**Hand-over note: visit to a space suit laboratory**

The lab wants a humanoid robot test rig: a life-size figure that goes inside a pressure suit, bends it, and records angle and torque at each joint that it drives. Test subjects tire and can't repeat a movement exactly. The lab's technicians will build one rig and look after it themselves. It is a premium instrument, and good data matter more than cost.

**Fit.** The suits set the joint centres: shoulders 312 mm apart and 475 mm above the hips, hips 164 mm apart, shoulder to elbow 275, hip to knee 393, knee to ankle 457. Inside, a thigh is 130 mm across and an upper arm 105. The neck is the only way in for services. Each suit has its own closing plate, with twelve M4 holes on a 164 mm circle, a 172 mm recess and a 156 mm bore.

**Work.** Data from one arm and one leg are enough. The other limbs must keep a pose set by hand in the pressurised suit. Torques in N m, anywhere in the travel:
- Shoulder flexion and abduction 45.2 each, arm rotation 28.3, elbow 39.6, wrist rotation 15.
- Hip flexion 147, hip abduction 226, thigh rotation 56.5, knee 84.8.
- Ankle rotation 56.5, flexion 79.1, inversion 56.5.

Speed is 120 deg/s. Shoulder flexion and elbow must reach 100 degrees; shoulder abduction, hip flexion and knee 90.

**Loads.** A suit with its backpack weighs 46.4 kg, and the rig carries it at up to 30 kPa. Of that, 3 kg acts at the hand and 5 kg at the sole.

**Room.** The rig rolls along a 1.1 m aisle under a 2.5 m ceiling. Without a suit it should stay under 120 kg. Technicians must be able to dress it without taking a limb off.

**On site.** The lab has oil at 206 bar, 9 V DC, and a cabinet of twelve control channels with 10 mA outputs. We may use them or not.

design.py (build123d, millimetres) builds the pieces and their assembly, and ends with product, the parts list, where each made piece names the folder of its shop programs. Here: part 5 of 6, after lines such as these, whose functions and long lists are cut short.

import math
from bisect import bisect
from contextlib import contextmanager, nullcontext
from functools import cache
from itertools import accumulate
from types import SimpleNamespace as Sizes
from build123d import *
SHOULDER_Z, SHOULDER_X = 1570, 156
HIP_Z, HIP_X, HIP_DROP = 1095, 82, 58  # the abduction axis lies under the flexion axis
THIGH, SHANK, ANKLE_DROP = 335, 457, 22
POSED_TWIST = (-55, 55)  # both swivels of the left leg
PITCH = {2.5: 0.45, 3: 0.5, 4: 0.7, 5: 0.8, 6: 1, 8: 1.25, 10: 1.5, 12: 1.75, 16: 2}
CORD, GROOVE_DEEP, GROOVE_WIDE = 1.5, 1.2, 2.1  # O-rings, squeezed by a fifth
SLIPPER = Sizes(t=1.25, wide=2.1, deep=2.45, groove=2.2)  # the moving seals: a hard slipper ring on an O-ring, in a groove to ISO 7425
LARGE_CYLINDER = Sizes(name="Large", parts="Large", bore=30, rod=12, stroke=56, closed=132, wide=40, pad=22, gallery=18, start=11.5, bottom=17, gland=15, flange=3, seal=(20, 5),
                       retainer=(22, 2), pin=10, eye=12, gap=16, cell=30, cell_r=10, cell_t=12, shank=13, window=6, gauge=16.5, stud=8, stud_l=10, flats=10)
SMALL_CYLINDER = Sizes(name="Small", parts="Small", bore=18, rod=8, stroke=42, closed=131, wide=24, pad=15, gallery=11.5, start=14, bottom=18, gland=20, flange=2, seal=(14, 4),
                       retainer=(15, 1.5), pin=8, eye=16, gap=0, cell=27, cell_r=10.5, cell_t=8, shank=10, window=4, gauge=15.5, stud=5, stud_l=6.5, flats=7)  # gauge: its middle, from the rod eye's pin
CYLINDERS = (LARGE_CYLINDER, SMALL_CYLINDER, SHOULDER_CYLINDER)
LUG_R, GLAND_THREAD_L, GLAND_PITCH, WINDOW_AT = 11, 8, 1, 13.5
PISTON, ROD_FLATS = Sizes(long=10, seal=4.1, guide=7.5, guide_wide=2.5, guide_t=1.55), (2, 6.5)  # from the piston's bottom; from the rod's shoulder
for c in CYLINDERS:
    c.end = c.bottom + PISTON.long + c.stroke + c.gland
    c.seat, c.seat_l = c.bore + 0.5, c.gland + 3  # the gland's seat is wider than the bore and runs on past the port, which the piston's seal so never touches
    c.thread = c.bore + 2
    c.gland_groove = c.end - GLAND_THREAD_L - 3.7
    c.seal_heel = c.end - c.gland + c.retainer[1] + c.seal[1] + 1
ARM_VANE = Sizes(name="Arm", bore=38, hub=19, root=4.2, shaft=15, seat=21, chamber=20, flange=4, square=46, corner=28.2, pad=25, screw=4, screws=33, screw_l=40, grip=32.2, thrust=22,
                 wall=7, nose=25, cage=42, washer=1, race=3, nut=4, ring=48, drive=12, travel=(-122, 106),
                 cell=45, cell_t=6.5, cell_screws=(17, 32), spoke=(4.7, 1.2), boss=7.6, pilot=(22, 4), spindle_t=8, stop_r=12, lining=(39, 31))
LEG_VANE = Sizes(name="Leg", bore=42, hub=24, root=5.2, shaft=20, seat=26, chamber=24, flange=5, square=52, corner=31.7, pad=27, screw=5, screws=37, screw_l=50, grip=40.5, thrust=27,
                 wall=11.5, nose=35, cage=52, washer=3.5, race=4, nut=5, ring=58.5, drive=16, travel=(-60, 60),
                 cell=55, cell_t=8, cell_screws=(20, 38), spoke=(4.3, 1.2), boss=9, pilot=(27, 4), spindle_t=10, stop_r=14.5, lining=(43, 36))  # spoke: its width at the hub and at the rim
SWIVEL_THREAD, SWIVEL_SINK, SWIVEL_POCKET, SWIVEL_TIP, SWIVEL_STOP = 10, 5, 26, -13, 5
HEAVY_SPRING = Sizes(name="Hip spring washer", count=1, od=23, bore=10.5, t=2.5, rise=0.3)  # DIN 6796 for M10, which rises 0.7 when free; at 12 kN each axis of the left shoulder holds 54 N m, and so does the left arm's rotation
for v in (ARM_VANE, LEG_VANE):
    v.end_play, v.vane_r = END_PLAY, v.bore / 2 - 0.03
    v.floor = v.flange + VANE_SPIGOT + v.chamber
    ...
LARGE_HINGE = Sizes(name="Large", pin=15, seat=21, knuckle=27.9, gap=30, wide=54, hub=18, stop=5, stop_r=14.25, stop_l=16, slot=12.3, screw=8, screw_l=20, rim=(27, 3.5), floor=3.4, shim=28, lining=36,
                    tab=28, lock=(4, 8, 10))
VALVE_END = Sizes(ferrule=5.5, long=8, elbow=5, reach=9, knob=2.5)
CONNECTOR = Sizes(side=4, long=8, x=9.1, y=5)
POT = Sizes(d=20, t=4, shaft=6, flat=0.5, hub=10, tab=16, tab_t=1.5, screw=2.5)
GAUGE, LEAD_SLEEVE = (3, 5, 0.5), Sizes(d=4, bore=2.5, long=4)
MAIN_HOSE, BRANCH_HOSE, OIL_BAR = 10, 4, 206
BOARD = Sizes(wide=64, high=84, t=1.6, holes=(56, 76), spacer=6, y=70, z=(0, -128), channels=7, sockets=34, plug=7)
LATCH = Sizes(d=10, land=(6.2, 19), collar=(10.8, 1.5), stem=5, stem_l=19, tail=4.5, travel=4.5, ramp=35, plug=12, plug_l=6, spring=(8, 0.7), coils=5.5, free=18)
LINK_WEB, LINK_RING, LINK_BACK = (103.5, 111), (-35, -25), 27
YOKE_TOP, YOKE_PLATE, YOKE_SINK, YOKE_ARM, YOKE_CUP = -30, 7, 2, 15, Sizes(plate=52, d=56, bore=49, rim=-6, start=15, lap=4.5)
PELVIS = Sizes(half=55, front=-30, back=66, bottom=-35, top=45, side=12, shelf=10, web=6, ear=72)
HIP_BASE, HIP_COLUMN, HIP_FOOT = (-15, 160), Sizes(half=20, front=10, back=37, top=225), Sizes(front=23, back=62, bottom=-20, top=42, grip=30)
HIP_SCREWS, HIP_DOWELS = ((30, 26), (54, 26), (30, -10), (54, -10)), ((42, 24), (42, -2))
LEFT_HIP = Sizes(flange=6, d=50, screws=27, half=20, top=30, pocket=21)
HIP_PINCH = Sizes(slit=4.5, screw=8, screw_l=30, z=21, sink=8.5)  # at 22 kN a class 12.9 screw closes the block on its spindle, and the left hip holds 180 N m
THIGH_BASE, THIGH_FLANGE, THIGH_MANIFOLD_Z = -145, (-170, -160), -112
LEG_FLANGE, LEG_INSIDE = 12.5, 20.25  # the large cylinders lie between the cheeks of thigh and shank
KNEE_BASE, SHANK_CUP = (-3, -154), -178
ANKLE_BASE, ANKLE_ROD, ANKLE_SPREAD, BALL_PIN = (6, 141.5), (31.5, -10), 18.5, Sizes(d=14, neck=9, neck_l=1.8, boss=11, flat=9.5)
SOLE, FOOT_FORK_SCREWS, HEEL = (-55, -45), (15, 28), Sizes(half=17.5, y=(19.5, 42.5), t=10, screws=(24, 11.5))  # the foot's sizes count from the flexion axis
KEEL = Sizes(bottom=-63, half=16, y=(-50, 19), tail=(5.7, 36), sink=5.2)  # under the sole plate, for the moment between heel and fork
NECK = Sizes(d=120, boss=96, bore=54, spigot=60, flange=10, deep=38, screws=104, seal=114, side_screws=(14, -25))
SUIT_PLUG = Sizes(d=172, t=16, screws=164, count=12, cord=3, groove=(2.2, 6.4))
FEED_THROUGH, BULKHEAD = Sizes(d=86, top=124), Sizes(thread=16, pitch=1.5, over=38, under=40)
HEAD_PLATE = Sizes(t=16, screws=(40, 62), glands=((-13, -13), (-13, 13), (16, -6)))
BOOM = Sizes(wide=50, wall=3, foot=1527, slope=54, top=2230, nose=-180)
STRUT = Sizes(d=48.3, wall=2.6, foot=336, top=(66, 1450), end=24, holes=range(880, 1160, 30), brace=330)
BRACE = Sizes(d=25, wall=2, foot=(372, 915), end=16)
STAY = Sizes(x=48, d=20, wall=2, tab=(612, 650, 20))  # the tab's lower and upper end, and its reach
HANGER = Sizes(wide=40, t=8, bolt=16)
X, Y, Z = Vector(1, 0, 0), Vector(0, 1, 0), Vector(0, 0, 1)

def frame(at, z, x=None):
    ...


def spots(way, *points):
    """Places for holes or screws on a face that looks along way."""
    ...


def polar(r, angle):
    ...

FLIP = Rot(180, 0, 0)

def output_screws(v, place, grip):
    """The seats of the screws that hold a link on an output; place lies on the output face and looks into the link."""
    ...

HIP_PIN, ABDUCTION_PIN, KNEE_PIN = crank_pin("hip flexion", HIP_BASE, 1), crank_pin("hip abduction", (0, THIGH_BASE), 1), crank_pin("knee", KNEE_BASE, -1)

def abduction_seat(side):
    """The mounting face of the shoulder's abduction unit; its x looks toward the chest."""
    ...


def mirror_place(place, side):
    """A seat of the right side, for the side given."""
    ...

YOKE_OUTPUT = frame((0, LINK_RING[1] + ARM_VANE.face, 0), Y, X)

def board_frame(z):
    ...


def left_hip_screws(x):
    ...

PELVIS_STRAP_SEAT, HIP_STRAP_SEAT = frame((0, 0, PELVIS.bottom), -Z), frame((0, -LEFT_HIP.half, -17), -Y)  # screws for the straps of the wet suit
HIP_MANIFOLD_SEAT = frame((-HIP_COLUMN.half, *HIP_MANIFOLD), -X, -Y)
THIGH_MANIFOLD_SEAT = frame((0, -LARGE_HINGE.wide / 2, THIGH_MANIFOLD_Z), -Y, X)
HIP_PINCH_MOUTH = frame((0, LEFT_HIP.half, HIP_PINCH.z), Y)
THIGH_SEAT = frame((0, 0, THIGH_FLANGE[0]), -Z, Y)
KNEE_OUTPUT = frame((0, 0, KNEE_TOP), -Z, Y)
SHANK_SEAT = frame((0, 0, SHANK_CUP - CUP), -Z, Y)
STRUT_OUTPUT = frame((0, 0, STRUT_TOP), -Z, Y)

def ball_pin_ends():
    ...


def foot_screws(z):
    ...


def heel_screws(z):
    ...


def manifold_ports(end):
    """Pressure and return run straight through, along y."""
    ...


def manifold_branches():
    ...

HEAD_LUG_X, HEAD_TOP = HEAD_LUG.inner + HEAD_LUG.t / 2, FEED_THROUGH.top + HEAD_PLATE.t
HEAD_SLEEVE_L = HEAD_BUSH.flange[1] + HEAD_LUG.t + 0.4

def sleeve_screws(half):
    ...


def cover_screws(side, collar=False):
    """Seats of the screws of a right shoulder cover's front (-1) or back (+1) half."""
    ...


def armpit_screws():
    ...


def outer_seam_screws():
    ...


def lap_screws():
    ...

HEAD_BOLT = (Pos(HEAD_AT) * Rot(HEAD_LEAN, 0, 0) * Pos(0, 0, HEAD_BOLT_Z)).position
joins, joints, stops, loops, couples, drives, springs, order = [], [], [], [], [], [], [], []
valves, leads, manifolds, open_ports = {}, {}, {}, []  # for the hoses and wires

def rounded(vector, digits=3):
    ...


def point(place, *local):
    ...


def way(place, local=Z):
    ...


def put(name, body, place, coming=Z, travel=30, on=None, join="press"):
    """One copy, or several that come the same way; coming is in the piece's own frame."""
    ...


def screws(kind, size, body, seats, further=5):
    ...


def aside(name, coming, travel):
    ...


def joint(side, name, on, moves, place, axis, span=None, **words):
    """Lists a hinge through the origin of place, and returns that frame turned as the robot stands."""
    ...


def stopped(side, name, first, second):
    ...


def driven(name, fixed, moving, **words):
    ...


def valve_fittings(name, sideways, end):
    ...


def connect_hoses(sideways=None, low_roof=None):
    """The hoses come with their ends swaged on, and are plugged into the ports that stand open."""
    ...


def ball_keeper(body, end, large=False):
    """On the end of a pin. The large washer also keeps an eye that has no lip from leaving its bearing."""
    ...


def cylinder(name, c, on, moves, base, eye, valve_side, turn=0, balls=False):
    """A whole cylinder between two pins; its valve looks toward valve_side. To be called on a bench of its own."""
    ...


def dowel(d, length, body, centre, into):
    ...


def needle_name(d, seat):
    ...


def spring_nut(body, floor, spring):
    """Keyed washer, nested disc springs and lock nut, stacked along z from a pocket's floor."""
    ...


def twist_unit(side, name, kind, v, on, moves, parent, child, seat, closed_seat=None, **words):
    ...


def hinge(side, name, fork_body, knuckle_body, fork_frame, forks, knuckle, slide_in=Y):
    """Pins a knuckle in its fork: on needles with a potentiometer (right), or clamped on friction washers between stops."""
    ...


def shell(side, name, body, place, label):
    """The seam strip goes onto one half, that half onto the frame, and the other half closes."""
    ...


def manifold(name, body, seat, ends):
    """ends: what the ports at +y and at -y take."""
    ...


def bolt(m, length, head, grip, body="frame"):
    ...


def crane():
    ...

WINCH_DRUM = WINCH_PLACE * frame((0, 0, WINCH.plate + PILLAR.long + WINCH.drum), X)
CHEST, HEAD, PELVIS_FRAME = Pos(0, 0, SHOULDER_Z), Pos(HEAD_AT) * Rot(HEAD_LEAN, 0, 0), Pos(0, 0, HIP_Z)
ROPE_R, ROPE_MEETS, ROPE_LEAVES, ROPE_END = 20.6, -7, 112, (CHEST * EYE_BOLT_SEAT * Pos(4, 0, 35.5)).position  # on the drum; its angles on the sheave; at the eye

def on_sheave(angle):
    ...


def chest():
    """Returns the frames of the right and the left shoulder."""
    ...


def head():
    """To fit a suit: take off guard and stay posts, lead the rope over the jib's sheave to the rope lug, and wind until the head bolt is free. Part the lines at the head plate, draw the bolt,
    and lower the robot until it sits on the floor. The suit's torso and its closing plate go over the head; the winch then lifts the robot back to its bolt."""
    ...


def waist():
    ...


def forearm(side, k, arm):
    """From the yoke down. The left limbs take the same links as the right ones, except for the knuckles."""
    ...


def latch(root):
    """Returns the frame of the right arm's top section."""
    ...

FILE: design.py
def arm(side, k, root):
    body, colour = f"{side} link", side.capitalize()
    if k < 0:
        link = latch(root)
    else:
        link = root
        put("Left shoulder link", body, link, X, 15)
        screws("Cap screw", "M4x12", body, output_screws(ARM_VANE, link * frame((LINK_WEB[0], 0, 0), X, Z), LINK_WEB[1] - LINK_WEB[0] - 2.5))
    centre = Pos(k * SHOULDER_X, 0, 0)
    hanging = joint(side, "shoulder abduction", body, f"{side} yoke", link * centre, Y * -k)
    twist_unit(side, "shoulder abduction", "Shoulder abduction", ARM_VANE, body, f"{side} yoke", link, hanging * centre.inverse(), abduction_seat(k), **({"sideways": True} if k < 0 else {}))
    connect_hoses(low_roof=way(link, Y))
    with aside(f"{side} arm", way(hanging, Y), 90):
        forearm(side, k, hanging)
    screws("Cap screw", "M4x10", f"{side} yoke", output_screws(ARM_VANE, hanging * YOKE_OUTPUT, YOKE_PLATE - YOKE_SINK))
    for half, label in ((-1, "front"), (1, "back")):
        put(f"{colour} sleeve, {label} half", f"{side} yoke", hanging, Y * half, 50)
        screws("Cap screw", "M3x8", f"{side} yoke", [hanging * seat for seat in sleeve_screws(half)])
        put(f"{colour} shoulder cover, {label} half", body, link, Y * half, 60)
        screws("Cap screw", "M3x8", body, [link * mirror_place(seat, k) for seat in cover_screws(half)])
        if k < 0:
            put(f"Shoulder collar, {label} half", "right shoulder", root, Y * half, 60)
            screws("Cap screw", "M3x8", "right shoulder", [root * seat for seat in cover_screws(half, True)])
    if k > 0:
        screws("Tapping screw", "2.2x6.5", f"{side} yoke", [hanging * seat for seat in armpit_screws() + outer_seam_screws()])
        screws("Tapping screw", "2.2x6.5", body, [link * seat for seat in lap_screws()])

def right_hip():
    """Returns the hip block's frame and copy."""
    fixed = PELVIS_FRAME * Pos(-HIP_X, 0, 0)
    flexed = joint("right", "hip flexion", "pelvis", "right hip", fixed, -X)
    for y, z in HIP_DOWELS:
        dowel(6, 16, "pelvis", PELVIS_FRAME * frame((-PELVIS.half, y, z), -X), "Pelvis-1")
    with aside("right hip", -X, 20):
        bracket = put("Hip bracket", "pelvis", fixed)
        block = put("Hip block", "right hip", flexed, -Y, 60)
        hinge("right", "hip flexion", "pelvis", "right hip", fixed, [bracket], block, -X)
        with aside("hip flexion cylinder", -Y, 60):
            ram = cylinder("hip flexion", LARGE_CYLINDER, "pelvis", "right hip", point(fixed, 0, *HIP_BASE), point(flexed, 0, *HIP_PIN), -Y, turn=180)
        driven("hip flexion", ram.barrel, ram.rod)
        dowel(10, 40, "pelvis", fixed * frame((0, *HIP_BASE), X), bracket)
        dowel(10, 28, "right hip", flexed * frame((0, *HIP_PIN), X), block)
        manifold("hip", "pelvis", fixed * HIP_MANIFOLD_SEAT, ("Main hose end", "Main hose end"))
    screws("Cap screw", "M6x40", "pelvis", [fixed * seat for seat in spots(-X, *((LARGE_HINGE.wide / 2 - HIP_FOOT.grip, y, z) for y, z in HIP_SCREWS))])
    connect_hoses()
    return flexed, block


def left_hip():
    inward, centre = PELVIS_FRAME * frame((PELVIS.half, 0, 0), -X, Z), PELVIS_FRAME * Pos(HIP_X, 0, 0)
    spindle = put("Hip spindle", "pelvis", inward, -Z, 15)
    screws("Countersunk screw", "M5x16", "pelvis", [PELVIS_FRAME * seat for seat in left_hip_screws(PELVIS.half + LEFT_HIP.flange)])
    pin = put(f"Dowel {SWIVEL_STOP}x10", "pelvis", [inward * Pos(k * LEG_VANE.stop_r, 0, -10) for k in (-1, 1)], -Z, 15, on=spindle)
    lining = put("Leg friction disc", "pelvis", inward * Pos(0, 0, -LEFT_HIP.flange - 1), -Z, 50, on=spindle, join="glue")
    flexed = joint("left", "hip flexion", "pelvis", "left hip", centre, -X, holds_by=[lining, "Left hip block-1"])
    block = put("Left hip block", "left hip", flexed, X, 45)
    screws("Button screw", "M4x6", "left hip", [flexed * HIP_STRAP_SEAT])
    spring_nut("pelvis", centre * frame((LEFT_HIP.half - LEFT_HIP.pocket, 0, 0), X, Z), HEAVY_SPRING)
    screws("Cap screw", f"M{HIP_PINCH.screw}x{HIP_PINCH.screw_l}", "left hip", [flexed * HIP_PINCH_MOUTH * Pos(0, 0, -HIP_PINCH.sink)])
    stopped("left", "hip flexion", pin, block)
    return flexed, block


def ankle(side, k, axis, strut):
    link, cross, foot = (f"{side} {part}" for part in ("ankle", "ankle cross", "foot"))
    pitched, drop = joint(side, "ankle flexion", link, cross, axis, X), Pos(0, 0, -ANKLE_DROP)
    sole = joint(side, "ankle inversion", cross, foot, pitched * drop, Y * k) * drop.inverse()
    with aside(f"{side} foot", way(axis, -Z), 30):
        put("Sole plate", foot, sole)
        fork = put("Foot fork", foot, sole, travel=10)
        screws("Cap screw", "M5x20", foot, [sole * p for p in foot_screws(KEEL.bottom + KEEL.sink)])
        knuckle = put("Ankle cross", cross, pitched, travel=30)
        hinge(side, "ankle inversion", foot, cross, sole * drop, [fork], knuckle)
        if k < 0:
            post = put("Heel post", foot, sole, travel=10)
            screws("Countersunk screw", "M5x16", foot, [sole * p for p in heel_screws(SOLE[0])])
            heel_place = sole * frame((0, *ANKLE_ROD), X)
            heel_pin = put("Ball pin", foot, heel_place, on=post)
    hinge(side, "ankle flexion", link, cross, axis, [strut], knuckle)
    if k < 0:
        base_place = axis * frame((0, *ANKLE_BASE), X)
        base_pin = put("Strut ball pin", link, base_place, on=strut)
        for x, end, name, other in zip((-ANKLE_SPREAD, ANKLE_SPREAD), ball_pin_ends(), ("ankle flexion", "ankle inversion"), ("ankle inversion", "ankle flexion")):
            with aside(f"{name} cylinder", way(axis, X) * math.copysign(1, x), 30):
                ram = cylinder(name, SMALL_CYLINDER, link, foot, point(axis, x, *ANKLE_BASE), point(sole, x, *ANKLE_ROD), way(axis, -Y), turn=180 * (x < 0), balls=True)
            ball_keeper(link, base_place * end, large=True)
            ball_keeper(foot, heel_place * end)
            joins.extend([ball, pin, "press"] for ball, pin in zip(ram.balls, (base_pin, heel_pin)))
            driven(name, ram.barrel, ram.rod, **{"with": f"right {other}"})  # together they pitch the foot, against each other they roll it
    shell(side, "foot", foot, sole, "foot")


def leg(side, k):
    hip, thigh_body, knee_body, shank_body, ankle_body = (f"{side} {part}" for part in ("hip", "thigh", "knee", "shank", "ankle"))
    flexed, block = right_hip() if k < 0 else left_hip()
    lower_axis, span = flexed * Pos(0, 0, -HIP_DROP), POSED_TWIST if k > 0 else None
    clear_of_crane = {"after": {"left hip flexion": 30}} if k > 0 else {}  # the foot is lifted over the crane's leg
    thigh = joint(side, "hip abduction", hip, thigh_body, lower_axis, Y * -k, **clear_of_crane)
    twisted = joint(side, "thigh rotation", thigh_body, knee_body, thigh, Z * k, span)
    knee = twisted * Pos(0, 0, -THIGH)
    shank = joint(side, "knee", knee_body, shank_body, knee, X)
    turned_shank = joint(side, "ankle rotation", shank_body, ankle_body, shank, Z * k, span)
    ankle_axis = turned_shank * Pos(0, 0, -SHANK)
    with aside(f"{side} leg", way(thigh, -Z), 45):
        upper_fork = put("Thigh frame", thigh_body, thigh)
        if k < 0:
            with aside("hip abduction cylinder", way(thigh, X), 60):
                ram = cylinder("hip abduction", LARGE_CYLINDER, thigh_body, hip, point(thigh, 0, 0, THIGH_BASE), point(lower_axis, ABDUCTION_PIN[0], 0, ABDUCTION_PIN[1]), way(thigh, -X))
            driven("hip abduction", ram.barrel, ram.rod)
            dowel(10, 55, thigh_body, thigh * frame((0, 0, THIGH_BASE), Y), upper_fork)
            manifold("thigh", thigh_body, thigh * THIGH_MANIFOLD_SEAT, ("Main hose end", "Reducing hose end"))
        twist_unit(side, "thigh rotation", "Leg twist", LEG_VANE, thigh_body, knee_body, thigh, twisted, THIGH_SEAT)
        knuckle = put(f"{side.capitalize()} knee knuckle", knee_body, knee, -Z, 25)
        screws("Cap screw", "M5x20", knee_body, output_screws(LEG_VANE, knee * KNEE_OUTPUT, LEG_FLANGE))
        if k < 0:
            with aside("knee cylinder", way(shank, -Z), 30):
                ram = cylinder("knee", LARGE_CYLINDER, shank_body, knee_body, point(shank, 0, *KNEE_BASE), point(knee, 0, *KNEE_PIN), way(shank, Y))
            driven("knee", ram.barrel, ram.rod)
            dowel(10, 28, knee_body, knee * frame((0, *KNEE_PIN), X), knuckle)
        with aside(f"{side} shank", way(shank, Y), 80):
            lower_fork = put("Shank frame", shank_body, shank)
            twist_unit(side, "ankle rotation", "Leg twist", LEG_VANE, shank_body, ankle_body, shank, turned_shank, SHANK_SEAT, lower_fork)
            strut = put("Ankle strut", ankle_body, ankle_axis, -Z, 25)
            screws("Cap screw", "M5x20", ankle_body, output_screws(LEG_VANE, ankle_axis * STRUT_OUTPUT, LEG_FLANGE))
            ankle(side, k, ankle_axis, strut)
        hinge(side, "knee", shank_body, knee_body, shank, [lower_fork], knuckle, -Y)
        if k < 0:
            dowel(10, 55, shank_body, shank * frame((0, *KNEE_BASE), X), lower_fork)
        connect_hoses()
        for name, body, place in (("ankle", ankle_body, ankle_axis), ("shank", shank_body, shank), ("knee", knee_body, knee), ("thigh", thigh_body, thigh)):
            shell(side, name, body, place, name)
    hinge(side, "hip abduction", thigh_body, hip, thigh, [upper_fork], block)
    if k < 0:
        dowel(10, 28, hip, lower_axis * frame((ABDUCTION_PIN[0], 0, ABDUCTION_PIN[1]), -Y), block)


def lay_out():
    crane()
    joint("", "torso pitch", "frame", "torso", Pos(HEAD_BOLT), X)
    with aside("torso", -Y, 80):
        right_root, left_root = chest()
        head()
    put("Hanger spacer", "frame", frame(HEAD_BOLT, X, Z) * Pos(0, 0, -BOOM.wide / 2), Y, 50)
    hanger = BOOM.wide / 2 + HANGER.t
    for k in (-1, 1):
        put("Head sleeve", "frame", frame(HEAD_BOLT + X * k * hanger, X * k), travel=20)
        put("Washer M16", "frame", frame(HEAD_BOLT + X * k * (hanger + HEAD_SLEEVE_L), X * k), travel=10)
    reach = hanger + HEAD_SLEEVE_L + 3
    bolt(HANGER.bolt, 130, frame(HEAD_BOLT + X * reach, X), 2 * reach)  # the head bolt, which stays tight
    waist()
    leg("right", -1)
    leg("left", 1)
    arm("right", -1, right_root)
    arm("left", 1, left_root)


# ======== Hoses and wires. An end is a body and a frame whose z looks along the line that leaves it.
# Oil: 206 bar from a pump outside. Pressure and return run through the head to the chest, hip and thigh manifolds, and from valve to valve down each limb.
# A valve mounts either way round, whichever of its two through ways the pressure hose reaches; its card is set to match.
# Every hose has a swaged staple-lock end at both its ends. At the head plate the two main hoses part at quick couplings, and the cage's cable at a 48-way connector.
# Each line is drawn as long as its joints need at the ends of their ranges. Where a joint draws it out, it lies in a bight; the cable ties are left out
# +9 V, 0.3 A from the card cage outside feeds J1 of both amplifier boards. Each makes +5 V, 0.12 A for the bridges and potentiometers of its limb.
# The cage's twelve joint cards drive the valve coils (10 mA) and read angle and torque, all through J1, J2 and the limb's trunk.
# A trunk is a screened bundle of AWG 32 cores, 0.5 over their insulation: four in common and four for each joint that it still feeds, so 32 at the hip.
# At each valve a spur of seven cores leaves it for a keyed plug; the socket carries the coil and the leads of the joint's potentiometer and gauges.
# There are no brakes or fans. The stop button is on the cage: it cuts the pump and dumps the pressure.
BUNDLE, ROPE, CAGE_CABLE, CAGE_TAIL = (28, "#e3dccb plastic"), (5, "steel"), (9, "#e3dccb plastic"), (4.5, "#e3dccb plastic")
MAIN, BRANCH, LEAD, GAUGE_LINK = (MAIN_HOSE, "#b3251c rubber"), (BRANCH_HOSE, "#b3251c rubber"), (1.2, "grey plastic"), (0.5, "grey plastic")
TRUNK = {joints_fed: (d, "black rubber") for joints_fed, d in enumerate((2, 3, 3.5, 3.5, 4, 4, 4.5), 1)}
SPUR = 10


def free(at, toward, body="frame"):
    return body, frame(at, toward)


def port(name, end, k, hose=MAIN_HOSE):
    body, seat = manifolds[name]
    return body, seat * (manifold_ports(end) if end else manifold_branches())[k] * Pos(0, 0, 2 * hose + 2)


def bulkhead(k, side):
    """Over (+1) or under the head plate."""
    return "torso", HEAD * frame((*HEAD_PLATE.glands[k], HEAD_TOP + (BULKHEAD.over if side > 0 else -BULKHEAD.under)), Z * side)


def tail(name, end, k):
    """The ferrule of a hose end on a valve."""
    body, pad, sideways = valves[name]
    fitting, mouth = valve_fittings(name, sideways, end)[k]
    return body, pad * mouth * (frame((VALVE_END.reach, 0, VALVE_END.elbow), X) if fitting.endswith("elbow") else Pos(0, 0, VALVE_END.long))


def plug(name):
    body, place = leads[name, "connector"]
    return body, place * Pos(0, 0, CONNECTOR.long)


def fork(name, going_on=False):
    """Where a joint's seven cores leave the trunk for their plug."""
    body, place = plug(name)
    return body, place * Pos(0, 0, SPUR) * (FLIP if going_on else Pos())


def pigtail(name, k):
    """The back of a joint's socket, where the leads of potentiometer and gauges leave it."""
    body, place = leads[name, "connector"]
    return body, place * Pos(k * CONNECTOR.side / 5, 0, -CONNECTOR.long) * FLIP


def wiper(name, angle):
    body, place = leads[name, "potentiometer"]
    return body, place * Rot(0, 0, angle) * frame((POT.d / 2, 0, POT.t / 2 + 0.3), X)


def tabs(name, k, angle, rise=0.5):
    body, place = leads[name, f"gauge {k}"]
    return body, place * Rot(0, 0, angle) * frame((0, 0, GAUGE[2] + 0.2), X + Z * rise)


def socket(board, k):
    """k: +1 for J1, -1 for J2."""
    return "torso", CHEST * board_frame(BOARD.z[board]) * Pos(0, k * BOARD.sockets, BOARD.t + BOARD.plug)


def line(kind, start, end, *stretches):
    """stretches: a body and the points that it carries, in the product's frame."""
    marks = [(start[0], start[1].position), *((body, Vector(p)) for body, *points in stretches for p in points), (end[0], end[1].position)]
    legs = [b - a for (_, a), (_, b) in zip(marks, marks[1:])]
    headings = [way(start[1]), *((a / a.dot(a) + b / b.dot(b)).normalized() for a, b in zip(legs, legs[1:])), -way(end[1])]
    return {"d": kind[0], "finish": kind[1], "through": [[body, rounded(p, 2), rounded(heading)] for (body, p), heading in zip(marks, headings)]}


def back_rope():
    """From the winch over the sheave to the eye at mid-back: it sets the torso's pitch."""
    over = [["frame", rounded(on_sheave(a), 2), rounded((0, *polar(1, a + 90)))] for a in (ROPE_MEETS, ROPE_LEAVES / 2, ROPE_LEAVES)]
    drum = WINCH_DRUM.position + Vector(-20, -ROPE_R, 0)
    return {"d": ROPE[0], "finish": ROPE[1], "through": [["winch drum", rounded(drum, 2), rounded((on_sheave(ROPE_MEETS) - drum).normalized())], *over,
                                                         ["torso", rounded(ROPE_END, 2), rounded((ROPE_END - on_sheave(ROPE_LEAVES)).normalized())]]}


def oil_ways(name):
    """Through a manifold, from each main hose to its branch."""
    _, seat = manifolds[name]
    return [{"of": "hydraulic oil", "bar": OIL_BAR, "in": rounded(point(seat * main, 0, 0, 2 * MAIN_HOSE)), "out": rounded(point(seat * branch, 0, 0, 2 * BRANCH_HOSE)), "bore": 1.8}
            for main, branch in zip(manifold_ports(1), manifold_branches())]


def cables():
    return [
        back_rope(),
        # The supply bundle, the main hoses and the cable from the card cage
        line(BUNDLE, free((900, 250, 14), (-1, 0.7, 0)), free((48, 30, 2172), (0, 1, 0)), ("frame", (709, 391, 13), (576, 479, 33), (469, 532, 149), (385, 577, 300), (335, 601, 450), (299, 651, 700),
             (267, 704, 886), (226, 718, 1092), (151, 720, 1260), (72, 723, 1500), (44, 689, 1649), (40, 471, 1901), (42, 230, 2140))),
        line(MAIN, free((43, 30, 2178), (0, -1, 0)), bulkhead(0, 1), ("frame", (16, -82, 2145), (-4, -137, 2090), (-12, -165, 2007))),
        line(MAIN, free((43, 30, 2166), (0, -1, 0)), bulkhead(1, 1), ("frame", (29, -42, 2149), (-1, -100, 2089), (-14, -123, 1995))),
        line(CAGE_CABLE, free((54, 30, 2172), (0, -1, 0)), bulkhead(2, 1), ("frame", (43.5, -45, 2151), (22.5, -94.5, 2087.5), (14, -116.5, 1980))),
        line(MAIN, bulkhead(0, -1), port("chest", 1, 0), ("torso", (-13, -57, 1686), (-20, 17, 1607))),
        line(MAIN, bulkhead(1, -1), port("chest", 1, 1), ("torso", (-11, -45, 1695), (-13, 0, 1642), (-22, 53, 1585))),
        line(CAGE_CABLE, bulkhead(2, -1), free((8, 25, 1630), (0, -0.6, 0.8), "torso"), ("torso", (6, -47, 1694.5))),
        line(CAGE_TAIL, free((8, 25, 1630), (0, 0.6, -0.8), "torso"), socket(0, 1), ("torso", (13, 66, 1605))),
        line(CAGE_TAIL, free((8, 25, 1630), (0, 0.6, -0.8), "torso"), socket(1, 1), ("torso", (14, 42.5, 1577), (10, 46, 1527), (11.5, 66, 1481.5))),
        line(MAIN, port("chest", -1, 0), port("hip", 1, 1), ("torso", (-13.5, 80.5, 1361.5)), ("waist", (6, 97.5, 1296.5)), ("pelvis", (26.5, 87.5, 1237), (34.5, 53.5, 1209.5), (27, 5.5, 1218.5),
             (8, -16.5, 1258), (-24.5, -14, 1312), (-63, -4.5, 1336), (-98, 5, 1326.5))),
        line(MAIN, port("chest", -1, 1), port("hip", 1, 0), ("torso", (-21, 85, 1388.5)), ("waist", (5.5, 101.5, 1325), (26.5, 105.5, 1266.5)), ("pelvis", (38.5, 90, 1224), (45, 58.5, 1199.5),
             (43.5, 20.5, 1199.5), (34, -9, 1224), (17, -18, 1262.5), (-10.5, -7.5, 1307), (-46, 10.5, 1335.5), (-84.5, 27, 1339), (-101.5, 32.5, 1327))),
        line(MAIN, port("hip", -1, 1), port("thigh", 1, 0), ("right hip", (-124, -4, 1083), (-119, -14, 1063))),
        line(MAIN, port("hip", -1, 0), port("thigh", 1, 1), ("right hip", (-117.5, 9, 1082.5), (-96.5, -35.5, 1043))),
        # Pressure and return, from valve to valve
        line(BRANCH, port("chest", 0, 0, BRANCH_HOSE), tail("shoulder flexion", 0, 1), ("torso", (-30.5, 30.5, 1470.5), (-31, 26, 1456.5), (-30.5, 33.5, 1435.5), (-29, 40.5, 1417), (-27, 37, 1401.5),
             (-25, 26.5, 1395)), ("shoulder flexion cylinder", (-23.5, 15, 1398.5))),
        line(BRANCH, port("chest", 0, 1, BRANCH_HOSE), tail("shoulder flexion", 0, 0), ("torso", (-30, 107, 1472), (-28, 112, 1464), (-24, 110, 1451), (-21, 101, 1438), (-18, 81, 1422),
             (-16, 56, 1407), (-15, 37, 1399)), ("shoulder flexion cylinder", (-14, 23, 1398), (-13, 13, 1403))),
        line(BRANCH, tail("shoulder flexion", 1, 1), tail("shoulder abduction", 0, 1), ("torso", (-22, 30, 1524), (-22, 34, 1531)), ("right shoulder", (-49, 29, 1593)),
             ("right link", (-109, 18, 1592))),
        line(BRANCH, tail("shoulder flexion", 1, 0), tail("shoulder abduction", 0, 0), ("torso", (-12, 29.5, 1535.5), (-11.5, 31, 1541.5), (-32.5, 23, 1591)), ("right link", (-107.5, 15, 1594.5))),
        line(BRANCH, tail("shoulder abduction", 1, 0), tail("arm rotation", 0, 1), ("right link", (-127.5, -13, 1536.5), (-133, -20, 1529), (-141.5, -29.5, 1525), (-153, -35, 1524.5),
             (-166, -36.5, 1524), (-176, -35, 1520.5), (-181, -32.5, 1514), (-180, -29, 1505.5), (-174, -26.5, 1500)), ("right yoke", (-165, -25.5, 1499.5), (-156.5, -26, 1505),
             (-149, -27.5, 1518.5), (-143, -27, 1530.5), (-138.5, -23, 1535.5), (-133.5, -15, 1536.5), (-131, -8, 1531.5))),
        line(BRANCH, tail("shoulder abduction", 1, 1), tail("arm rotation", 0, 0), ("right link", (-126, 1, 1540)), ("right yoke", (-131.5, 16.5, 1527), (-143, 32, 1518.5), (-155.5, 37.5, 1516.5),
             (-166, 39, 1514.5), (-174.5, 37, 1507.5), (-174.5, 32.5, 1498), (-167.5, 27.5, 1492.5), (-157.5, 25.5, 1494.5), (-149, 26.5, 1505), (-144, 28.5, 1521.5), (-140.5, 26.5, 1531.5),
             (-135.5, 18.5, 1536.5), (-132, 8, 1532))),
        line(BRANCH, tail("arm rotation", 1, 0), tail("elbow", 0, 0), ("right yoke", (-140, 10, 1454)), ("right upper arm", (-140, 12, 1446), (-142, 8, 1431), (-142, -2, 1426), (-143, -11, 1428)),
             ("elbow cylinder", (-149, -17, 1433))),
        line(BRANCH, tail("arm rotation", 1, 1), tail("elbow", 0, 1), ("right yoke", (-139, -7, 1464), (-141, -11, 1457), (-146, -18, 1453), (-152, -24, 1453), (-159, -30, 1458), (-168, -31, 1464)),
             ("elbow cylinder", (-178, -31, 1468), (-186, -28, 1468), (-193, -26, 1464), (-197, -23, 1456), (-197, -21, 1448), (-193, -19, 1442))),
        line(BRANCH, tail("elbow", 1, 1), tail("wrist", 0, 0), ("elbow cylinder", (-193.5, -25, 1354.5), (-198.5, -25, 1349)), ("right upper arm", (-210.5, 13, 1320.5)),
             ("right forearm", (-206.5, 21, 1316), (-190.5, 34, 1288.5))),
        line(BRANCH, tail("elbow", 1, 0), tail("wrist", 0, 1), ("right upper arm", (-164, -15, 1347), (-162, -1, 1320)), ("right forearm", (-174, 20, 1288))),
        line(BRANCH, port("hip", 0, 0, BRANCH_HOSE), tail("hip flexion", 0, 0), ("pelvis", (-115, 63, 1239), (-124, 66, 1249), (-133, 55, 1261), (-136, 32, 1269), (-130, 3, 1275), (-116, -18, 1280)),
             ("hip flexion cylinder", (-98, -32, 1280), (-82, -40, 1271))),
        line(BRANCH, port("hip", 0, 1, BRANCH_HOSE), tail("hip flexion", 0, 1), ("pelvis", (-113, -17.5, 1239.5)), ("hip flexion cylinder", (-114.5, -26.5, 1250.5), (-110.5, -33.5, 1264),
             (-101, -38, 1269), (-91, -41, 1265))),
        line(BRANCH, port("thigh", -1, 0, BRANCH_HOSE), tail("hip abduction", 0, 1), ("hip abduction cylinder", (-101, -29, 885), (-110, -11, 887))),
        line(BRANCH, port("thigh", -1, 1, BRANCH_HOSE), tail("hip abduction", 0, 0), ("right thigh", (-79, -36, 890)), ("hip abduction cylinder", (-107, -25, 880), (-112, -1, 887))),
        line(BRANCH, tail("hip abduction", 1, 0), tail("thigh rotation", 0, 0), ("hip abduction cylinder", (-98.5, 6.5, 954)), ("right thigh", (-99.5, 11, 959.5), (-100.5, 18, 961.5),
             (-101.5, 24.5, 959.5), (-101.5, 30.5, 954), (-100, 35, 943.5), (-98, 37, 929.5), (-93.5, 35.5, 909.5), (-89.5, 33, 886.5))),
        line(BRANCH, tail("hip abduction", 1, 1), tail("thigh rotation", 0, 1), ("right thigh", (-99, 1, 960), (-101, 27, 963), (-96, 38, 944), (-87, 37, 915))),
        line(BRANCH, tail("thigh rotation", 1, 0), tail("knee", 1, 1), ("right thigh", (-85, 32, 798)), ("right knee", (-77, 30.5, 775), (-78.5, 22, 753.5), (-88, 22, 742.5), (-101.5, 19.5, 738),
             (-112.5, 13.5, 732.5), (-119, 8, 714)), ("right shank", (-117, 7, 693), (-116, 14.5, 674), (-111, 24.5, 657), (-103, 26.5, 641), (-93, 20, 619))),
        line(BRANCH, tail("thigh rotation", 1, 1), tail("knee", 1, 0), ("right thigh", (-68, 27, 795.5)), ("right knee", (-53, 13.5, 789.5), (-45, -17, 790), (-53, -36, 780), (-64.5, -43.5, 753.5),
             (-63, -33.5, 713.5)), ("right shank", (-45.5, -7, 681)), ("knee cylinder", (-42, 8.5, 672), (-60, 30.5, 647), (-69, 28.5, 638))),
        line(BRANCH, tail("knee", 0, 0), tail("ankle rotation", 0, 1), ("right shank", (-81, 32, 524))),
        line(BRANCH, tail("knee", 0, 1), tail("ankle rotation", 0, 0), ("right shank", (-91, 32, 524))),
        line(BRANCH, tail("ankle rotation", 1, 0), tail("ankle flexion", 0, 1), ("right ankle", (-109, 33, 423)), ("ankle flexion cylinder", (-119, 23, 419), (-118, -10, 407))),
        line(BRANCH, tail("ankle rotation", 1, 1), tail("ankle flexion", 0, 0), ("right ankle", (-94, 35, 417), (-102, 27, 412), (-104, -10, 399))),
        line(BRANCH, tail("ankle flexion", 1, 0), tail("ankle inversion", 1, 0), ("ankle flexion cylinder", (-102.5, -4.5, 323.5), (-104, -10, 317)), ("right ankle", (-103.5, -19, 313.5),
             (-99, -25.5, 311.5), (-89, -28.5, 310.5), (-78.5, -26, 310.5), (-72, -20, 311.5), (-67.5, -11, 315.5)), ("ankle inversion cylinder", (-65, -4.5, 323))),
        line(BRANCH, tail("ankle flexion", 1, 1), tail("ankle inversion", 1, 1), ("ankle flexion cylinder", (-111, -6, 318)), ("right ankle", (-106, -18, 306), (-96, -27, 299), (-80, -27, 301),
             (-73, -18, 307)), ("ankle inversion cylinder", (-73, -7, 318))),
        # The signal trunks of arm and leg, and their spurs
        line(TRUNK[5], socket(0, -1), fork("shoulder flexion")),
        line(TRUNK[4], fork("shoulder flexion", True), fork("shoulder abduction"), ("shoulder flexion cylinder", (-24, 19, 1452), (-18, 24, 1449), (-11, 33, 1454)), ("torso", (-8, 41, 1467),
             (-10, 48, 1491), (-15, 55, 1522), (-20, 56, 1547), (-26, 53, 1564), (-37, 44, 1579)), ("right shoulder", (-51, 34, 1589), (-65, 30, 1594), (-81, 30, 1595)),
             ("right link", (-99, 35, 1593), (-111, 37, 1585), (-115, 36, 1574), (-115, 28, 1564))),
        line(TRUNK[3], fork("shoulder abduction", True), fork("arm rotation"), ("right link", (-114.5, 0.5, 1552.5), (-112.5, -7.5, 1550), (-106, -26, 1550.5), (-98, -31, 1550.5), (-87, -30.5, 1546),
             (-82.5, -22, 1537.5), (-87.5, -12.5, 1533), (-101, -6, 1534)), ("right yoke", (-117.5, -8, 1536), (-128, -11, 1531))),
        line(TRUNK[2], fork("arm rotation", True), fork("elbow"), ("right yoke", (-135.5, -20, 1501)), ("right upper arm", (-148.5, -26.5, 1476.5), (-184, -23.5, 1475), (-192.5, -20, 1460.5))),
        line(TRUNK[1], fork("elbow", True), plug("wrist"), ("elbow cylinder", (-198.5, -24.5, 1404.5), (-201.5, -17.5, 1385), (-201, 18, 1375.5), (-202.5, 22.5, 1372), (-202, 14, 1334.5),
             (-201.5, 13.5, 1331.5)), ("right forearm", (-201.5, 30, 1294), (-191, 19, 1263.5), (-192, 19.5, 1260.5), (-191.5, 41.5, 1238.5))),
        line(TRUNK[7], socket(1, -1), fork("hip flexion"), ("torso", (11, 74, 1403), (9, 96, 1365), (23, 96, 1322)), ("pelvis", (40, 72, 1278), (46, 40, 1260), (38, 2, 1266), (19, -10, 1286),
             (-15, -4, 1322), (-44, -7, 1340), (-70, -23, 1334)), ("hip flexion cylinder", (-84, -44, 1301))),
        line(TRUNK[6], fork("hip flexion", True), fork("hip abduction"), ("hip flexion cylinder", (-109, -57.5, 1217.5), (-113, -54.5, 1192)), ("pelvis", (-99, -38, 1127), (-102, -35, 1113)),
             ("right hip", (-130, -36, 1051)), ("hip abduction cylinder", (-129, -34, 1039), (-107, -12, 983))),
        line(TRUNK[5], fork("hip abduction", True), fork("thigh rotation"), ("hip abduction cylinder", (-112, 22, 923)), ("right thigh", (-103, 32, 910))),
        line(TRUNK[4], fork("thigh rotation", True), fork("knee"), ("right thigh", (-67.5, 43, 840.5), (-66.5, 42.5, 826.5)), ("right knee", (-72, 40, 805.5), (-84.5, 35.5, 777), (-87, 30.5, 759.5),
             (-80.5, 24.5, 744), (-66.5, 18, 735.5), (-56, 12.5, 723.5), (-52, 10, 708.5)), ("knee cylinder", (-53.5, 12, 684), (-53.5, 22, 658), (-59.5, 28, 642.5), (-75, 31, 629),
             (-89.5, 29.5, 617))),
        line(TRUNK[3], fork("knee", True), fork("ankle rotation"), ("knee cylinder", (-84.5, 36.5, 582.5), (-79, 41, 568)), ("right shank", (-76.5, 43.5, 539.5))),
        line(TRUNK[2], fork("ankle rotation", True), fork("ankle flexion"), ("right shank", (-69.5, 42, 475.5)), ("right ankle", (-70.5, 40, 455), (-95.5, 39.5, 426), (-112, 29.5, 416),
             (-122, -0.5, 405), (-119, -16.5, 393.5))),
        line(TRUNK[1], fork("ankle flexion", True), plug("ankle inversion"), ("ankle flexion cylinder", (-115, -21.5, 362.5), (-111.5, -23, 357)), ("right ankle", (-104, -26, 349.5), (-94, -29, 342),
             (-87.5, -30, 337.5), (-83, -29, 334.5), (-79.5, -26.5, 333), (-78, -23, 332.5)), ("ankle inversion cylinder", (-78, -19.5, 333.5), (-78.5, -17, 336.5))),
        *(line(TRUNK[1], fork(name, True), plug(name)) for name in valves if name not in ("wrist", "ankle inversion")),
        # Each joint's potentiometer and strain gauges
        line(LEAD, pigtail("shoulder flexion", -1), wiper("shoulder flexion", 45), ("shoulder flexion cylinder", (-24, 25, 1429)), ("torso", (-22, 28, 1431), (-22, 24, 1472), (-15, 20, 1521),
             (-1, 16, 1550))),
        line(LEAD, pigtail("shoulder flexion", 1), tabs("shoulder flexion", 1, 270), ("shoulder flexion cylinder", (-34.5, 12.5, 1419.5), (-38.5, 5.5, 1426), (-37, 12.5, 1445), (-35, 19, 1456.5),
             (-31, 2, 1495), (-34.5, 3.5, 1501.5), (-26.5, 9.5, 1518.5), (-19.5, 5, 1520))),
        line(LEAD, pigtail("shoulder abduction", -1), wiper("shoulder abduction", 135), ("right link", (-116, -15.5, 1557), (-119.5, -23, 1549.5), (-119, -32.5, 1547.5), (-133, -36, 1553.5))),
        line(LEAD, pigtail("shoulder abduction", 1), tabs("shoulder abduction", 0, 70, 1), ("right link", (-115.5, -14, 1556), (-117.5, -12.5, 1549), (-123.5, 13, 1555), (-125.5, 21, 1565.5)),
             ("right yoke", (-123, 28.5, 1574), (-125, 29, 1578)), leads["shoulder abduction", "notch"]),
        line(LEAD, pigtail("arm rotation", -1), wiper("arm rotation", 180), ("right yoke", (-138.5, -13.5, 1487), (-141.5, -16.5, 1486.5), (-144, -20, 1492.5), (-141.5, -18, 1499.5), (-137.5, -14, 1510),
             (-135, -8.5, 1520.5), (-138, 0, 1529), (-142.5, 0, 1530))),
        line(LEAD, pigtail("arm rotation", 1), tabs("arm rotation", 0, 70, 1), ("right yoke", (-140, -11, 1480.5), (-142, 0, 1475.5), (-144, 13.5, 1475.5), (-154.5, 26.5, 1477.5), (-156.5, 32, 1471),
             (-148, 29, 1465.5)), ("right upper arm", (-142.5, 20.5, 1467.5), (-142, 17.5, 1466)), leads["arm rotation", "notch"]),
        line(LEAD, pigtail("elbow", -1), wiper("elbow", 315), ("right upper arm", (-185.5, -22, 1357.5), (-201.5, -14.5, 1334.5))),
        line(LEAD, pigtail("elbow", 1), tabs("elbow", 1, 270), ("elbow cylinder", (-192, -28, 1384), (-195, -26, 1380), (-196, -14, 1370), (-188, -16, 1358), (-187, -20, 1355), (-184, -22, 1337)),
             ("elbow rod", (-178, -10, 1336), (-179, -4, 1338))),
        line(LEAD, pigtail("wrist", -1), wiper("wrist", 180), ("right forearm", (-193, 40, 1198.5), (-192, 36.5, 1196.5), (-190, 33, 1197.5), (-189, 30, 1202.5), (-188, 29.5, 1210.5), (-186, 29, 1223),
             (-186, 28.5, 1232.5), (-189.5, 27.5, 1239.5), (-193.5, 26.5, 1243), (-196, 21, 1245.5), (-196, 20, 1245.5))),
        line(LEAD, pigtail("wrist", 1), tabs("wrist", 0, 70, 1), ("right forearm", (-189.5, 39, 1191.5), (-180, 28, 1186.5), (-180.5, 22, 1178), (-186.5, 28, 1173), (-204, 37, 1178)),
             ("right wrist", (-215.5, 32.5, 1182), (-216.5, 28.5, 1180)), leads["wrist", "notch"]),
        line(LEAD, pigtail("hip flexion", -1), wiper("hip flexion", 225), ("hip flexion cylinder", (-89, -49, 1183), (-90, -41, 1155)), ("pelvis", (-109, -9, 1118))),
        line(LEAD, pigtail("hip flexion", 1), tabs("hip flexion", 0, 270), ("hip flexion cylinder", (-91.5, -53.5, 1179.5), (-92, -59, 1160.5), (-93, -54, 1142.5)),
             ("hip flexion rod", (-96.5, -46.5, 1122), (-80.5, -36, 1105.5))),
        line(LEAD, pigtail("hip abduction", -1), wiper("hip abduction", 315), ("hip abduction cylinder", (-120, -2, 918), (-121, 1, 921), (-113, 10, 953)), ("right thigh", (-93, 31, 991),
             (-84, 31, 1003))),
        line(LEAD, pigtail("hip abduction", 1), tabs("hip abduction", 1, 270), ("hip abduction cylinder", (-113, -16, 913), (-105, -21, 919), (-100, -14, 945), (-93, -8, 965), (-90, -6, 998),
             (-89, -5, 1000))),
        line(LEAD, pigtail("thigh rotation", -1), wiper("thigh rotation", 90), ("right thigh", (-74, 40, 827), (-70, 35, 829), (-69, 32, 843), (-73, 31, 868), (-72, 30, 877), (-66, 27, 882),
             (-63, 13, 882), (-68, 2, 877))),
        line(LEAD, pigtail("thigh rotation", 1), tabs("thigh rotation", 0, 70, 1), ("right thigh", (-75.5, 43, 820), (-91.5, 43.5, 811), (-109.5, 34.5, 806.5)), ("right knee", (-110, 34.5, 800.5),
             (-99, 31, 795.5)), leads["thigh rotation", "notch"]),
        line(LEAD, pigtail("knee", -1), wiper("knee", 315), ("knee cylinder", (-89, 37.5, 571), (-86.5, 39, 574)), ("right shank", (-82, 31.5, 614), (-74, 27, 636), (-58, 19.5, 658.5),
             (-55, -2, 681.5))),
        line(LEAD, pigtail("knee", 1), tabs("knee", 1, 270), ("knee cylinder", (-105.5, 32.5, 564.5), (-113.5, 31, 574), (-101, 29, 598.5), (-92, 26, 620.5), (-98, 28, 656.5), (-92.5, 23.5, 662.5)),
             ("knee rod", (-84, 4.5, 658.5))),
        line(LEAD, pigtail("ankle rotation", -1), wiper("ankle rotation", 180), ("right shank", (-76.5, 40.5, 464.5), (-71.5, 35, 466.5), (-70.5, 34, 475), (-74, 36.5, 494), (-79, 37, 504),
             (-84.5, 33, 512), (-86, 28.5, 515))),
        line(LEAD, pigtail("ankle rotation", 1), tabs("ankle rotation", 0, 70, 1), ("right shank", (-79, 42, 458), (-94.5, 41.5, 449), (-112, 33, 445.5)), ("right ankle", (-113, 35, 433.5),
             (-103, 33.5, 433)), leads["ankle rotation", "notch"]),
        line(LEAD, pigtail("ankle flexion", -1), wiper("ankle flexion", 270), ("ankle flexion cylinder", (-111, -14, 320.5), (-96.5, 4.5, 302)), ("right ankle", (-83, 15.5, 275), (-70, 22, 249.5))),
        line(LEAD, pigtail("ankle flexion", 1), tabs("ankle flexion", 0, 270), ("ankle flexion cylinder", (-120.5, -18.5, 321.5), (-122, -16, 319.5), (-114.5, 1, 316), (-113.5, 3, 311),
             (-117.5, 5.5, 301), (-122.5, 10.5, 292), (-120.5, 14.5, 286.5)), ("ankle flexion rod", (-103.5, 12, 276.5), (-102.5, 12, 274))),
        line(LEAD, pigtail("ankle inversion", -1), wiper("ankle inversion", 90), ("ankle inversion cylinder", (-76, -28, 362), (-75, -31, 360)), ("right ankle", (-75, -28, 320), (-75, -26, 286),
             (-75, -20, 259), (-71, -13, 242)), ("right ankle cross", (-68, -12, 224))),
        line(LEAD, pigtail("ankle inversion", 1), tabs("ankle inversion", 1, 270), ("ankle inversion cylinder", (-78, -30, 368), (-75, -36, 355), (-74, -33, 350), (-77, -9, 329), (-76, -4, 310),
             (-74, 0, 301)), ("ankle inversion rod", (-81, 17, 284), (-80, 15, 280), (-71, 12, 270))),
        *(line(GAUGE_LINK, tabs(name, 0, 90), tabs(name, 1, 90), leads[name, "link"]) for name in valves),
    ]


# ======== What the pieces are
MILD, FRAME, LINK, ALLOY, CASE = "mild steel S235", "aluminium 6061-T6", "aluminium 7075-T6", "alloy steel 42CrMo4", "case-hardening steel 16MnCr5"
STAINLESS, BRONZE, LINING, SPRING, NYLON, NITRILE, BOARD_STOCK = "stainless steel 303", "phosphor bronze", "phenolic laminate", "spring steel", "PA12", "rubber NBR", "FR4"
WHITE, IVORY, BLACK, BLUE, GREY = "#e6e0d2 paint", "#e4e0d6 paint", "#131316 paint", "#2c6fb4 paint", "#77777a plastic"
BRIGHT, BLACK_ANODISED, STEEL, CHROME, BROWN, GREEN = "aluminium", "#1b1b1e anodised", "steel", "chrome", "#6b4326 plastic", "green plastic"
STANDARDS = {"Cap screw": "ISO4762", "Countersunk screw": "ISO10642", "Button screw": "ISO7380", "Bolt": "ISO4017", "Lock nut": "ISO7040", "Washer": "ISO7089", "Set screw": "ISO4026", "Tapping screw": "TAPPING"}


def made(material, finish, *names):
    """The black and the white limbs' shells are the same prints."""
    folder = lambda name: (name.split(" ", 1)[1] if " shell " in name else name).lower().replace(",", "").replace("-", "_").replace(" ", "_")
    return {name: {"folder": folder(name), "material": material, "finish": finish} for name in names}


def bought(what, material, finish, grams, **words):
    return {"bought": what, "material": material, "finish": finish, "grams": grams, **words}


def threads(male, d, pitch, start, end):
    return [{"male": male, "d": d, "pitch": pitch, "from": [0, 0, start], "to": [0, 0, end]}]


def o_ring(inside, cord=CORD, oil=True):
    return {"bought": f"ORING {inside:g}x{cord:g}", "material": "rubber NBR 90" if oil else "rubber NBR"}


def ptfe(what, inside, t, wide, **words):
    return bought(f"{what} {inside:g} x {inside + 2 * t:g} x {wide:g}, bronze-filled PTFE, 300 bar", "PTFE", "#7a5a32 plastic", round(0.003 * math.pi * (inside + t) * t * wide, 2), **words)


VALVE_NAME = "miniature four-way servo valve, 210 bar, 4 l/min, coil 10 mA 200 ohm, four staple-lock ports DN2"
CONNECTOR_NAME = "keyed latching 7-way nano connector, plug and socket, 1 A"
BULKHEAD_THREAD = threads(True, BULKHEAD.thread, BULKHEAD.pitch, 0, 5 - HEAD_PLATE.t)
POT_NAME, BALL_NAME = "hollow-shaft potentiometer 5 k for a flatted shaft 6, conductive plastic, 340 deg", "spherical plain bearing GE8, 8 x 16 x 8"
CASTOR_NAME, WINCH_NAME = "braked swivel castor on a four-hole plate, polyurethane wheel 75, 100 high, 75 kg", "hand winch with a spur gearbox 3:1 and a load brake, 250 kg, for 5 mm wire rope"
PIECES = {
    **made(MILD, WHITE, "Cross tube", "Crane leg", "Rear tube", "Deck", "Mast", "Boom", "Jib", "Strut plate", "Winch plate", "Lug", "Castor pad", "Wheel cheek", "Tube cap", "Hanger",
           "Winch stay", "Winch pillar", "Mast foot", "Stay tab", "Right strut", "Right brace", "Left strut", "Left brace"),
    **made(FRAME, BRIGHT, "Bottom plate", "Top plate", "Back bar", "Front plate", "Pelvis", "Neck piece", "Suit plug", "Head plate", "Head lug", "Hanger spacer", "Sheave",
           "Right side plate", "Left side plate", "Cylinder cover", "Stay post"),
    **made(FRAME, BLACK_ANODISED, "Feed-through"),
    **made(LINK, BRIGHT, "Waist cheek", "Waist block", "Spine", "Sole plate", "Cylinder post", "Bearing housing", "Latch fork", "Manifold", "Rope lug", "Hip bracket", "Hip block", "Left hip block",
           "Thigh frame", "Shank frame", "Ankle strut", "Ankle cross", "Foot fork", "Yoke", "Upper arm frame", "Right knee knuckle", "Right forearm knuckle",
           "Left knee knuckle", "Left forearm knuckle", "Right shoulder link", "Left shoulder link", "Large cylinder body", "Small cylinder body", "Shoulder cylinder body", "Arm vane housing", "Arm vane cap",
           "Leg vane housing", "Leg vane cap", "Shoulder flexion swivel body", "Shoulder abduction swivel body", "Arm twist swivel body", "Leg twist swivel body"),
    **made(ALLOY, CHROME, "Large piston rod", "Small piston rod", "Shoulder piston rod"),
    **made(BRONZE, BRONZE, "Large gland", "Large seal retainer", "Small gland", "Small seal retainer", "Arm abutment", "Leg abutment", "Sheave bush", "Arm thrust ring", "Leg thrust ring", "Head bush"),
    **made(ALLOY, STEEL, "Large load cell", "Large clamp pin", "Large clamp cup", "Small load cell", "Small clamp pin", "Small clamp cup", "Arm torque cell", "Arm spindle",
           "Leg torque cell", "Leg spindle", "Shoulder crank", "Crank pin", "Ball pin", "Strut ball pin", "Heel post", "Latch bolt", "Hip spindle", "Waist clamp pin", "Waist clamp cup", "Keyed washer"),
    **made(CASE, STEEL, "Large hinge pin", "Small hinge pin", "Arm vane rotor", "Leg vane rotor", "Shoulder shaft", "Arm bearing ring", "Leg bearing ring", "Arm bearing nut", "Leg bearing nut"),
    **made(LINING, BROWN, "Large friction washer", "Small friction washer", "Waist friction washer", "Arm friction disc", "Leg friction disc"),
    **made(STAINLESS, STEEL, "Arm keeper", "Wrist shaft", "Axle sleeve", "Head sleeve"),
    **made(SPRING, STEEL, "Latch spring"),
    **made(NITRILE, "black rubber", "Arm vane blade", "Leg vane blade"),
    **made(BOARD_STOCK, GREEN, "Amplifier board"),
    **made(NYLON, BLACK, "Right upper arm shell A", "Right upper arm shell B", "Right forearm shell A", "Right forearm shell B", "Right thigh shell A", "Right thigh shell B",
           "Right knee shell A", "Right knee shell B", "Right shank shell A", "Right shank shell B", "Right ankle shell A", "Right ankle shell B", "Right foot shell A", "Right foot shell B",
           "Right sleeve, back half", "Right sleeve, front half", "Right shoulder cover, front half", "Right shoulder cover, back half", "Shoulder collar, front half",
           "Shoulder collar, back half"),
    **made(NYLON, IVORY, "Left upper arm shell A", "Left upper arm shell B", "Left forearm shell A", "Left forearm shell B", "Left thigh shell A", "Left thigh shell B", "Left knee shell A",
           "Left knee shell B", "Left shank shell A", "Left shank shell B", "Left ankle shell A", "Left ankle shell B", "Left foot shell A", "Left foot shell B", "Left sleeve, back half",
           "Left sleeve, front half", "Left shoulder cover, front half", "Left shoulder cover, back half", "Head guard, front half", "Head guard, back half"),
    **made(NYLON, GREY, "Upper arm seam strip", "Forearm seam strip", "Thigh seam strip", "Knee seam strip", "Shank seam strip", "Ankle seam strip", "Foot seam strip"),
    **made(NYLON, BLUE, "Wrist cap"),
    "Servo valve": bought(VALVE_NAME, "stainless steel", "steel", 55),
    "Servo valve, side tails": bought(VALVE_NAME + " in its sides", "stainless steel", "steel", 60),
    "Valve hose end": bought("swaged staple-lock hose end DN2 with its O-ring, short, 400 bar", "mild steel", "zinc steel", 1.9),

    "Valve hose elbow": bought("swaged staple-lock hose elbow DN2 with its O-ring, 400 bar", "mild steel", "zinc steel", 3),
    "Valve port plug": bought("staple-lock blanking plug DN2 with its O-ring, 400 bar", "mild steel", "zinc steel", 1.1),
    "Branch staple": bought("spring clip for a staple-lock port DN2, wire 1.2", "stainless spring steel 301", "steel", 0.2),
    "Main staple": bought("spring clip for a staple-lock port DN6, wire 2", "stainless spring steel 301", "steel", 1),
    "Joint socket": bought(CONNECTOR_NAME, "LCP", "black plastic", 0.2),
    "Joint plug": bought(CONNECTOR_NAME, "LCP", "black plastic", 0.2),
    "Potentiometer case": bought(POT_NAME, "PBT", "black plastic", 2),
    "Potentiometer rotor": bought(POT_NAME, "PBT", "grey plastic", 0.4),
    "Strain gauge": bought("foil strain gauge, half bridge 2 x 350 ohm, with solder tabs", "polyimide", "#c8862a plastic", 0.02),
    "Spherical bearing ring": bought(BALL_NAME, "bearing steel 100Cr6", "blackened steel", 3.5),
    "Spherical bearing ball": bought(BALL_NAME, "bearing steel 100Cr6", "steel", 4.5),
    **{needle_name(d, seat): bought(f"full-complement drawn cup needle bearing {d} x {seat} x {long}, static rating {kn} kN", "bearing steel 100Cr6", "steel", grams)
       for d, seat, long, kn, grams in ((8, 12, 8, 6.7, 3), (15, 21, 12, 19, 12), (20, 26, 12, 26, 16))},
    "Eye bush": bought("wrapped composite bush 10 x 12 x 12", "steel with a PTFE lining", "steel", 3),
    "Small thrust washer": bought("hardened thrust washer AS0821, 8 x 21 x 1", "spring steel", "steel", 2.3),
    "Large thrust washer": bought("hardened thrust washer AS1528, 15 x 28 x 1", "spring steel", "steel", 3.4),
    "Safety washer": bought("penny washer 4.3 x 20 x 1.25", "stainless steel", "steel", 2.9),
    "Arm thrust cage": bought("needle thrust bearing cage AXK2542, 25 x 42 x 2, static rating 58 kN", "bearing steel 100Cr6", "steel", 7),
    "Leg thrust cage": bought("needle thrust bearing cage AXK3552, 35 x 52 x 2, static rating 81 kN", "bearing steel 100Cr6", "steel", 10),
    "Arm race washer": bought("hardened thrust washer AS2542, 25 x 42 x 1", "spring steel", "steel", 7),
    "Leg race washer": bought("hardened thrust washer LS3552, 35 x 52 x 3.5", "bearing steel 100Cr6", "steel", 32),
    "Shaft washer": bought("shim ring 20 x 28 x 1, steel, DIN 988", "spring steel", "steel", 2.3),
    "Disc spring": bought("disc spring 20 x 10.2 x 1.1, free height 1.55, 1400 N as fitted", "spring steel", "blackened steel", 2),
    "Hip spring washer": bought("conical disc spring washer DIN 6796, 23 x 10.5 x 2.5, free height 3.2, 12000 N as fitted", "spring steel", "blackened steel", 6.4),
    "Large rod seal": bought("hydraulic u-cup rod seal 12 x 20 x 5, 400 bar", "polyurethane rubber", "blue", 0.9),
    "Small rod seal": bought("hydraulic u-cup rod seal 8 x 14 x 4, 400 bar", "polyurethane rubber", "blue", 0.4),
    "Bonded seal": bought("bonded seal M6, 6.7 x 11 x 1, nitrile, 400 bar", "zinc steel", "zinc steel", 0.34),
    "Lead sleeve": bought("silicone grommet sleeve 4.1 x 2.5 x 4", "silicone", "black rubber", 0.04),
    "Port O-ring": o_ring(3, 1),
    "Suit plug O-ring": o_ring(NECK.seal, oil=False),
    "Suit spigot O-ring": o_ring(SUIT_PLUG.d - 5, SUIT_PLUG.cord, oil=False),
    "Head plate O-ring": o_ring(NECK.spigot, oil=False),
    **{f"{c.name} {where} O-ring": o_ring(d) for c in CYLINDERS[:2] for where, d in (("piston", c.bore - 5), ("gland", c.seat - 2.5))},
    **{f"{c.name} piston seal": bought(f"piston slipper ring for bore {c.bore}, ISO 7425-1, 55 Shore D, 350 bar", "polyurethane rubber", "blue", round(0.01 * c.bore, 2)) for c in CYLINDERS[:2]},
    **{f"{c.name} piston guide ring": ptfe("split guide ring", c.bore - 2 * PISTON.guide_t, PISTON.guide_t, PISTON.guide_wide - 0.1, flexible=True) for c in CYLINDERS[:2]},
    **{f"{v.name} vane shaft seal": ptfe("rotary slipper ring", v.shaft, SLIPPER.t, SLIPPER.wide) for v in (ARM_VANE, LEG_VANE)},
    **{f"{v.name} vane {where} O-ring": o_ring(d) for v in (ARM_VANE, LEG_VANE) for where, d in (("shaft", v.shaft + 2 * SLIPPER.t), ("cap", v.bore))},
    "Main hose end": bought("swaged staple-lock hose end DN6 with its O-ring, 250 bar", "mild steel", "zinc steel", 19),
    "Reducing hose end": bought("swaged staple-lock hose end DN6 with its O-ring, for hose DN2, 250 bar", "mild steel", "zinc steel", 8),
    "Branch hose end": bought("swaged staple-lock hose end DN2 with its O-ring, 400 bar", "mild steel", "zinc steel", 2.5),
    "Gallery plug": bought("expander sealing plug 3 x 3 with its taper pin, 400 bar", "aluminium", "aluminium", 0.06),
    "Latch plug": bought("screw plug DIN906 M12x1, hexagon socket 6", "mild steel", "zinc steel", 4, threads=threads(True, LATCH.plug, 1, 0, -LATCH.plug_l)),
    "Bulkhead coupling": bought("bulkhead quick coupling M16x1.5 with a captive seal, flat face, swaged to hose DN6, 250 bar", "mild steel", "zinc steel", 65, threads=BULKHEAD_THREAD),
    "Bulkhead connector": bought("sealed keyed bulkhead connector M16x1.5, 48-way, with its plug and cord grips, 1 A", "nickel-plated brass", "steel", 60, threads=BULKHEAD_THREAD),
    "Turnbuckle": bought("turnbuckle M5, eye and eye, 190 between the eyes, 150 kg", "stainless steel", "steel", 62),
    "Board spacer": bought("aluminium round spacer M3 x 6, plain, outside 6", "aluminium", "aluminium", 0.3),
    "Eye bolt": bought("eye bolt DIN580 M8, 140 kg, steel C15E, zinc-plated", "forged steel C15E", "zinc steel", 47, threads=threads(True, 8, 1.25, -13, 0)),
    "Leg plug": bought("tube end plug for tube 80 x 40 x 3", "LDPE", "#8590a4 plastic", 18),
    "Mast plug": bought("tube end plug for tube 60 x 60 x 3", "LDPE", "#8590a4 plastic", 19),
    "Jib plug": bought("tube end plug for tube 50 x 50 x 3", "LDPE", "#8590a4 plastic", 14),
    **{f"{name} plug": bought(f"tube end plug for round tube {tube.d:g} x {tube.wall:g}", "LDPE", "#8590a4 plastic", grams) for name, tube, grams in (("Strut", STRUT, 6), ("Brace", BRACE, 2), ("Stay", STAY, 1.3))},
    "Bolt M8x12, thread lock": {"bought": "ISO4017 M8x12"},
    "Wheel": bought("solid wheel 180 x 32, bore 20, plain bearing, phenolic, 150 kg", "phenolic", "#2a2320 plastic", 620),
    "Castor plate": bought(CASTOR_NAME, "mild steel S235", "zinc steel", 150),
    "Castor fork": bought(CASTOR_NAME, "mild steel S235", "zinc steel", 270),
    "Castor wheel": bought(CASTOR_NAME, "polyurethane on nylon", "#8a2a22 plastic", 85),
    "Winch frame": bought(WINCH_NAME, "mild steel S235", "#b39448 steel", 622),
    "Winch drum": bought(WINCH_NAME, "mild steel S235", "#b39448 steel", 1083),
    "Winch crank": bought(WINCH_NAME, "mild steel S235", "#b39448 steel", 680),
}
for c in CYLINDERS:
    PIECES[f"{c.name} cylinder body"]["threads"] = threads(False, c.thread, GLAND_PITCH, c.end, c.end - GLAND_THREAD_L)
    PIECES[f"{c.name} piston rod"]["threads"] = threads(True, c.stud, PITCH[c.stud], c.closed - c.cell, c.closed - c.cell + c.stud_l)
for c in CYLINDERS[:2]:
    PIECES[f"{c.name} gland"]["threads"] = threads(True, c.thread, GLAND_PITCH, c.end - 1.5, c.end - GLAND_THREAD_L)
    PIECES[f"{c.name} load cell"]["threads"] = threads(False, c.stud, PITCH[c.stud], -c.cell, c.stud_l - c.cell)
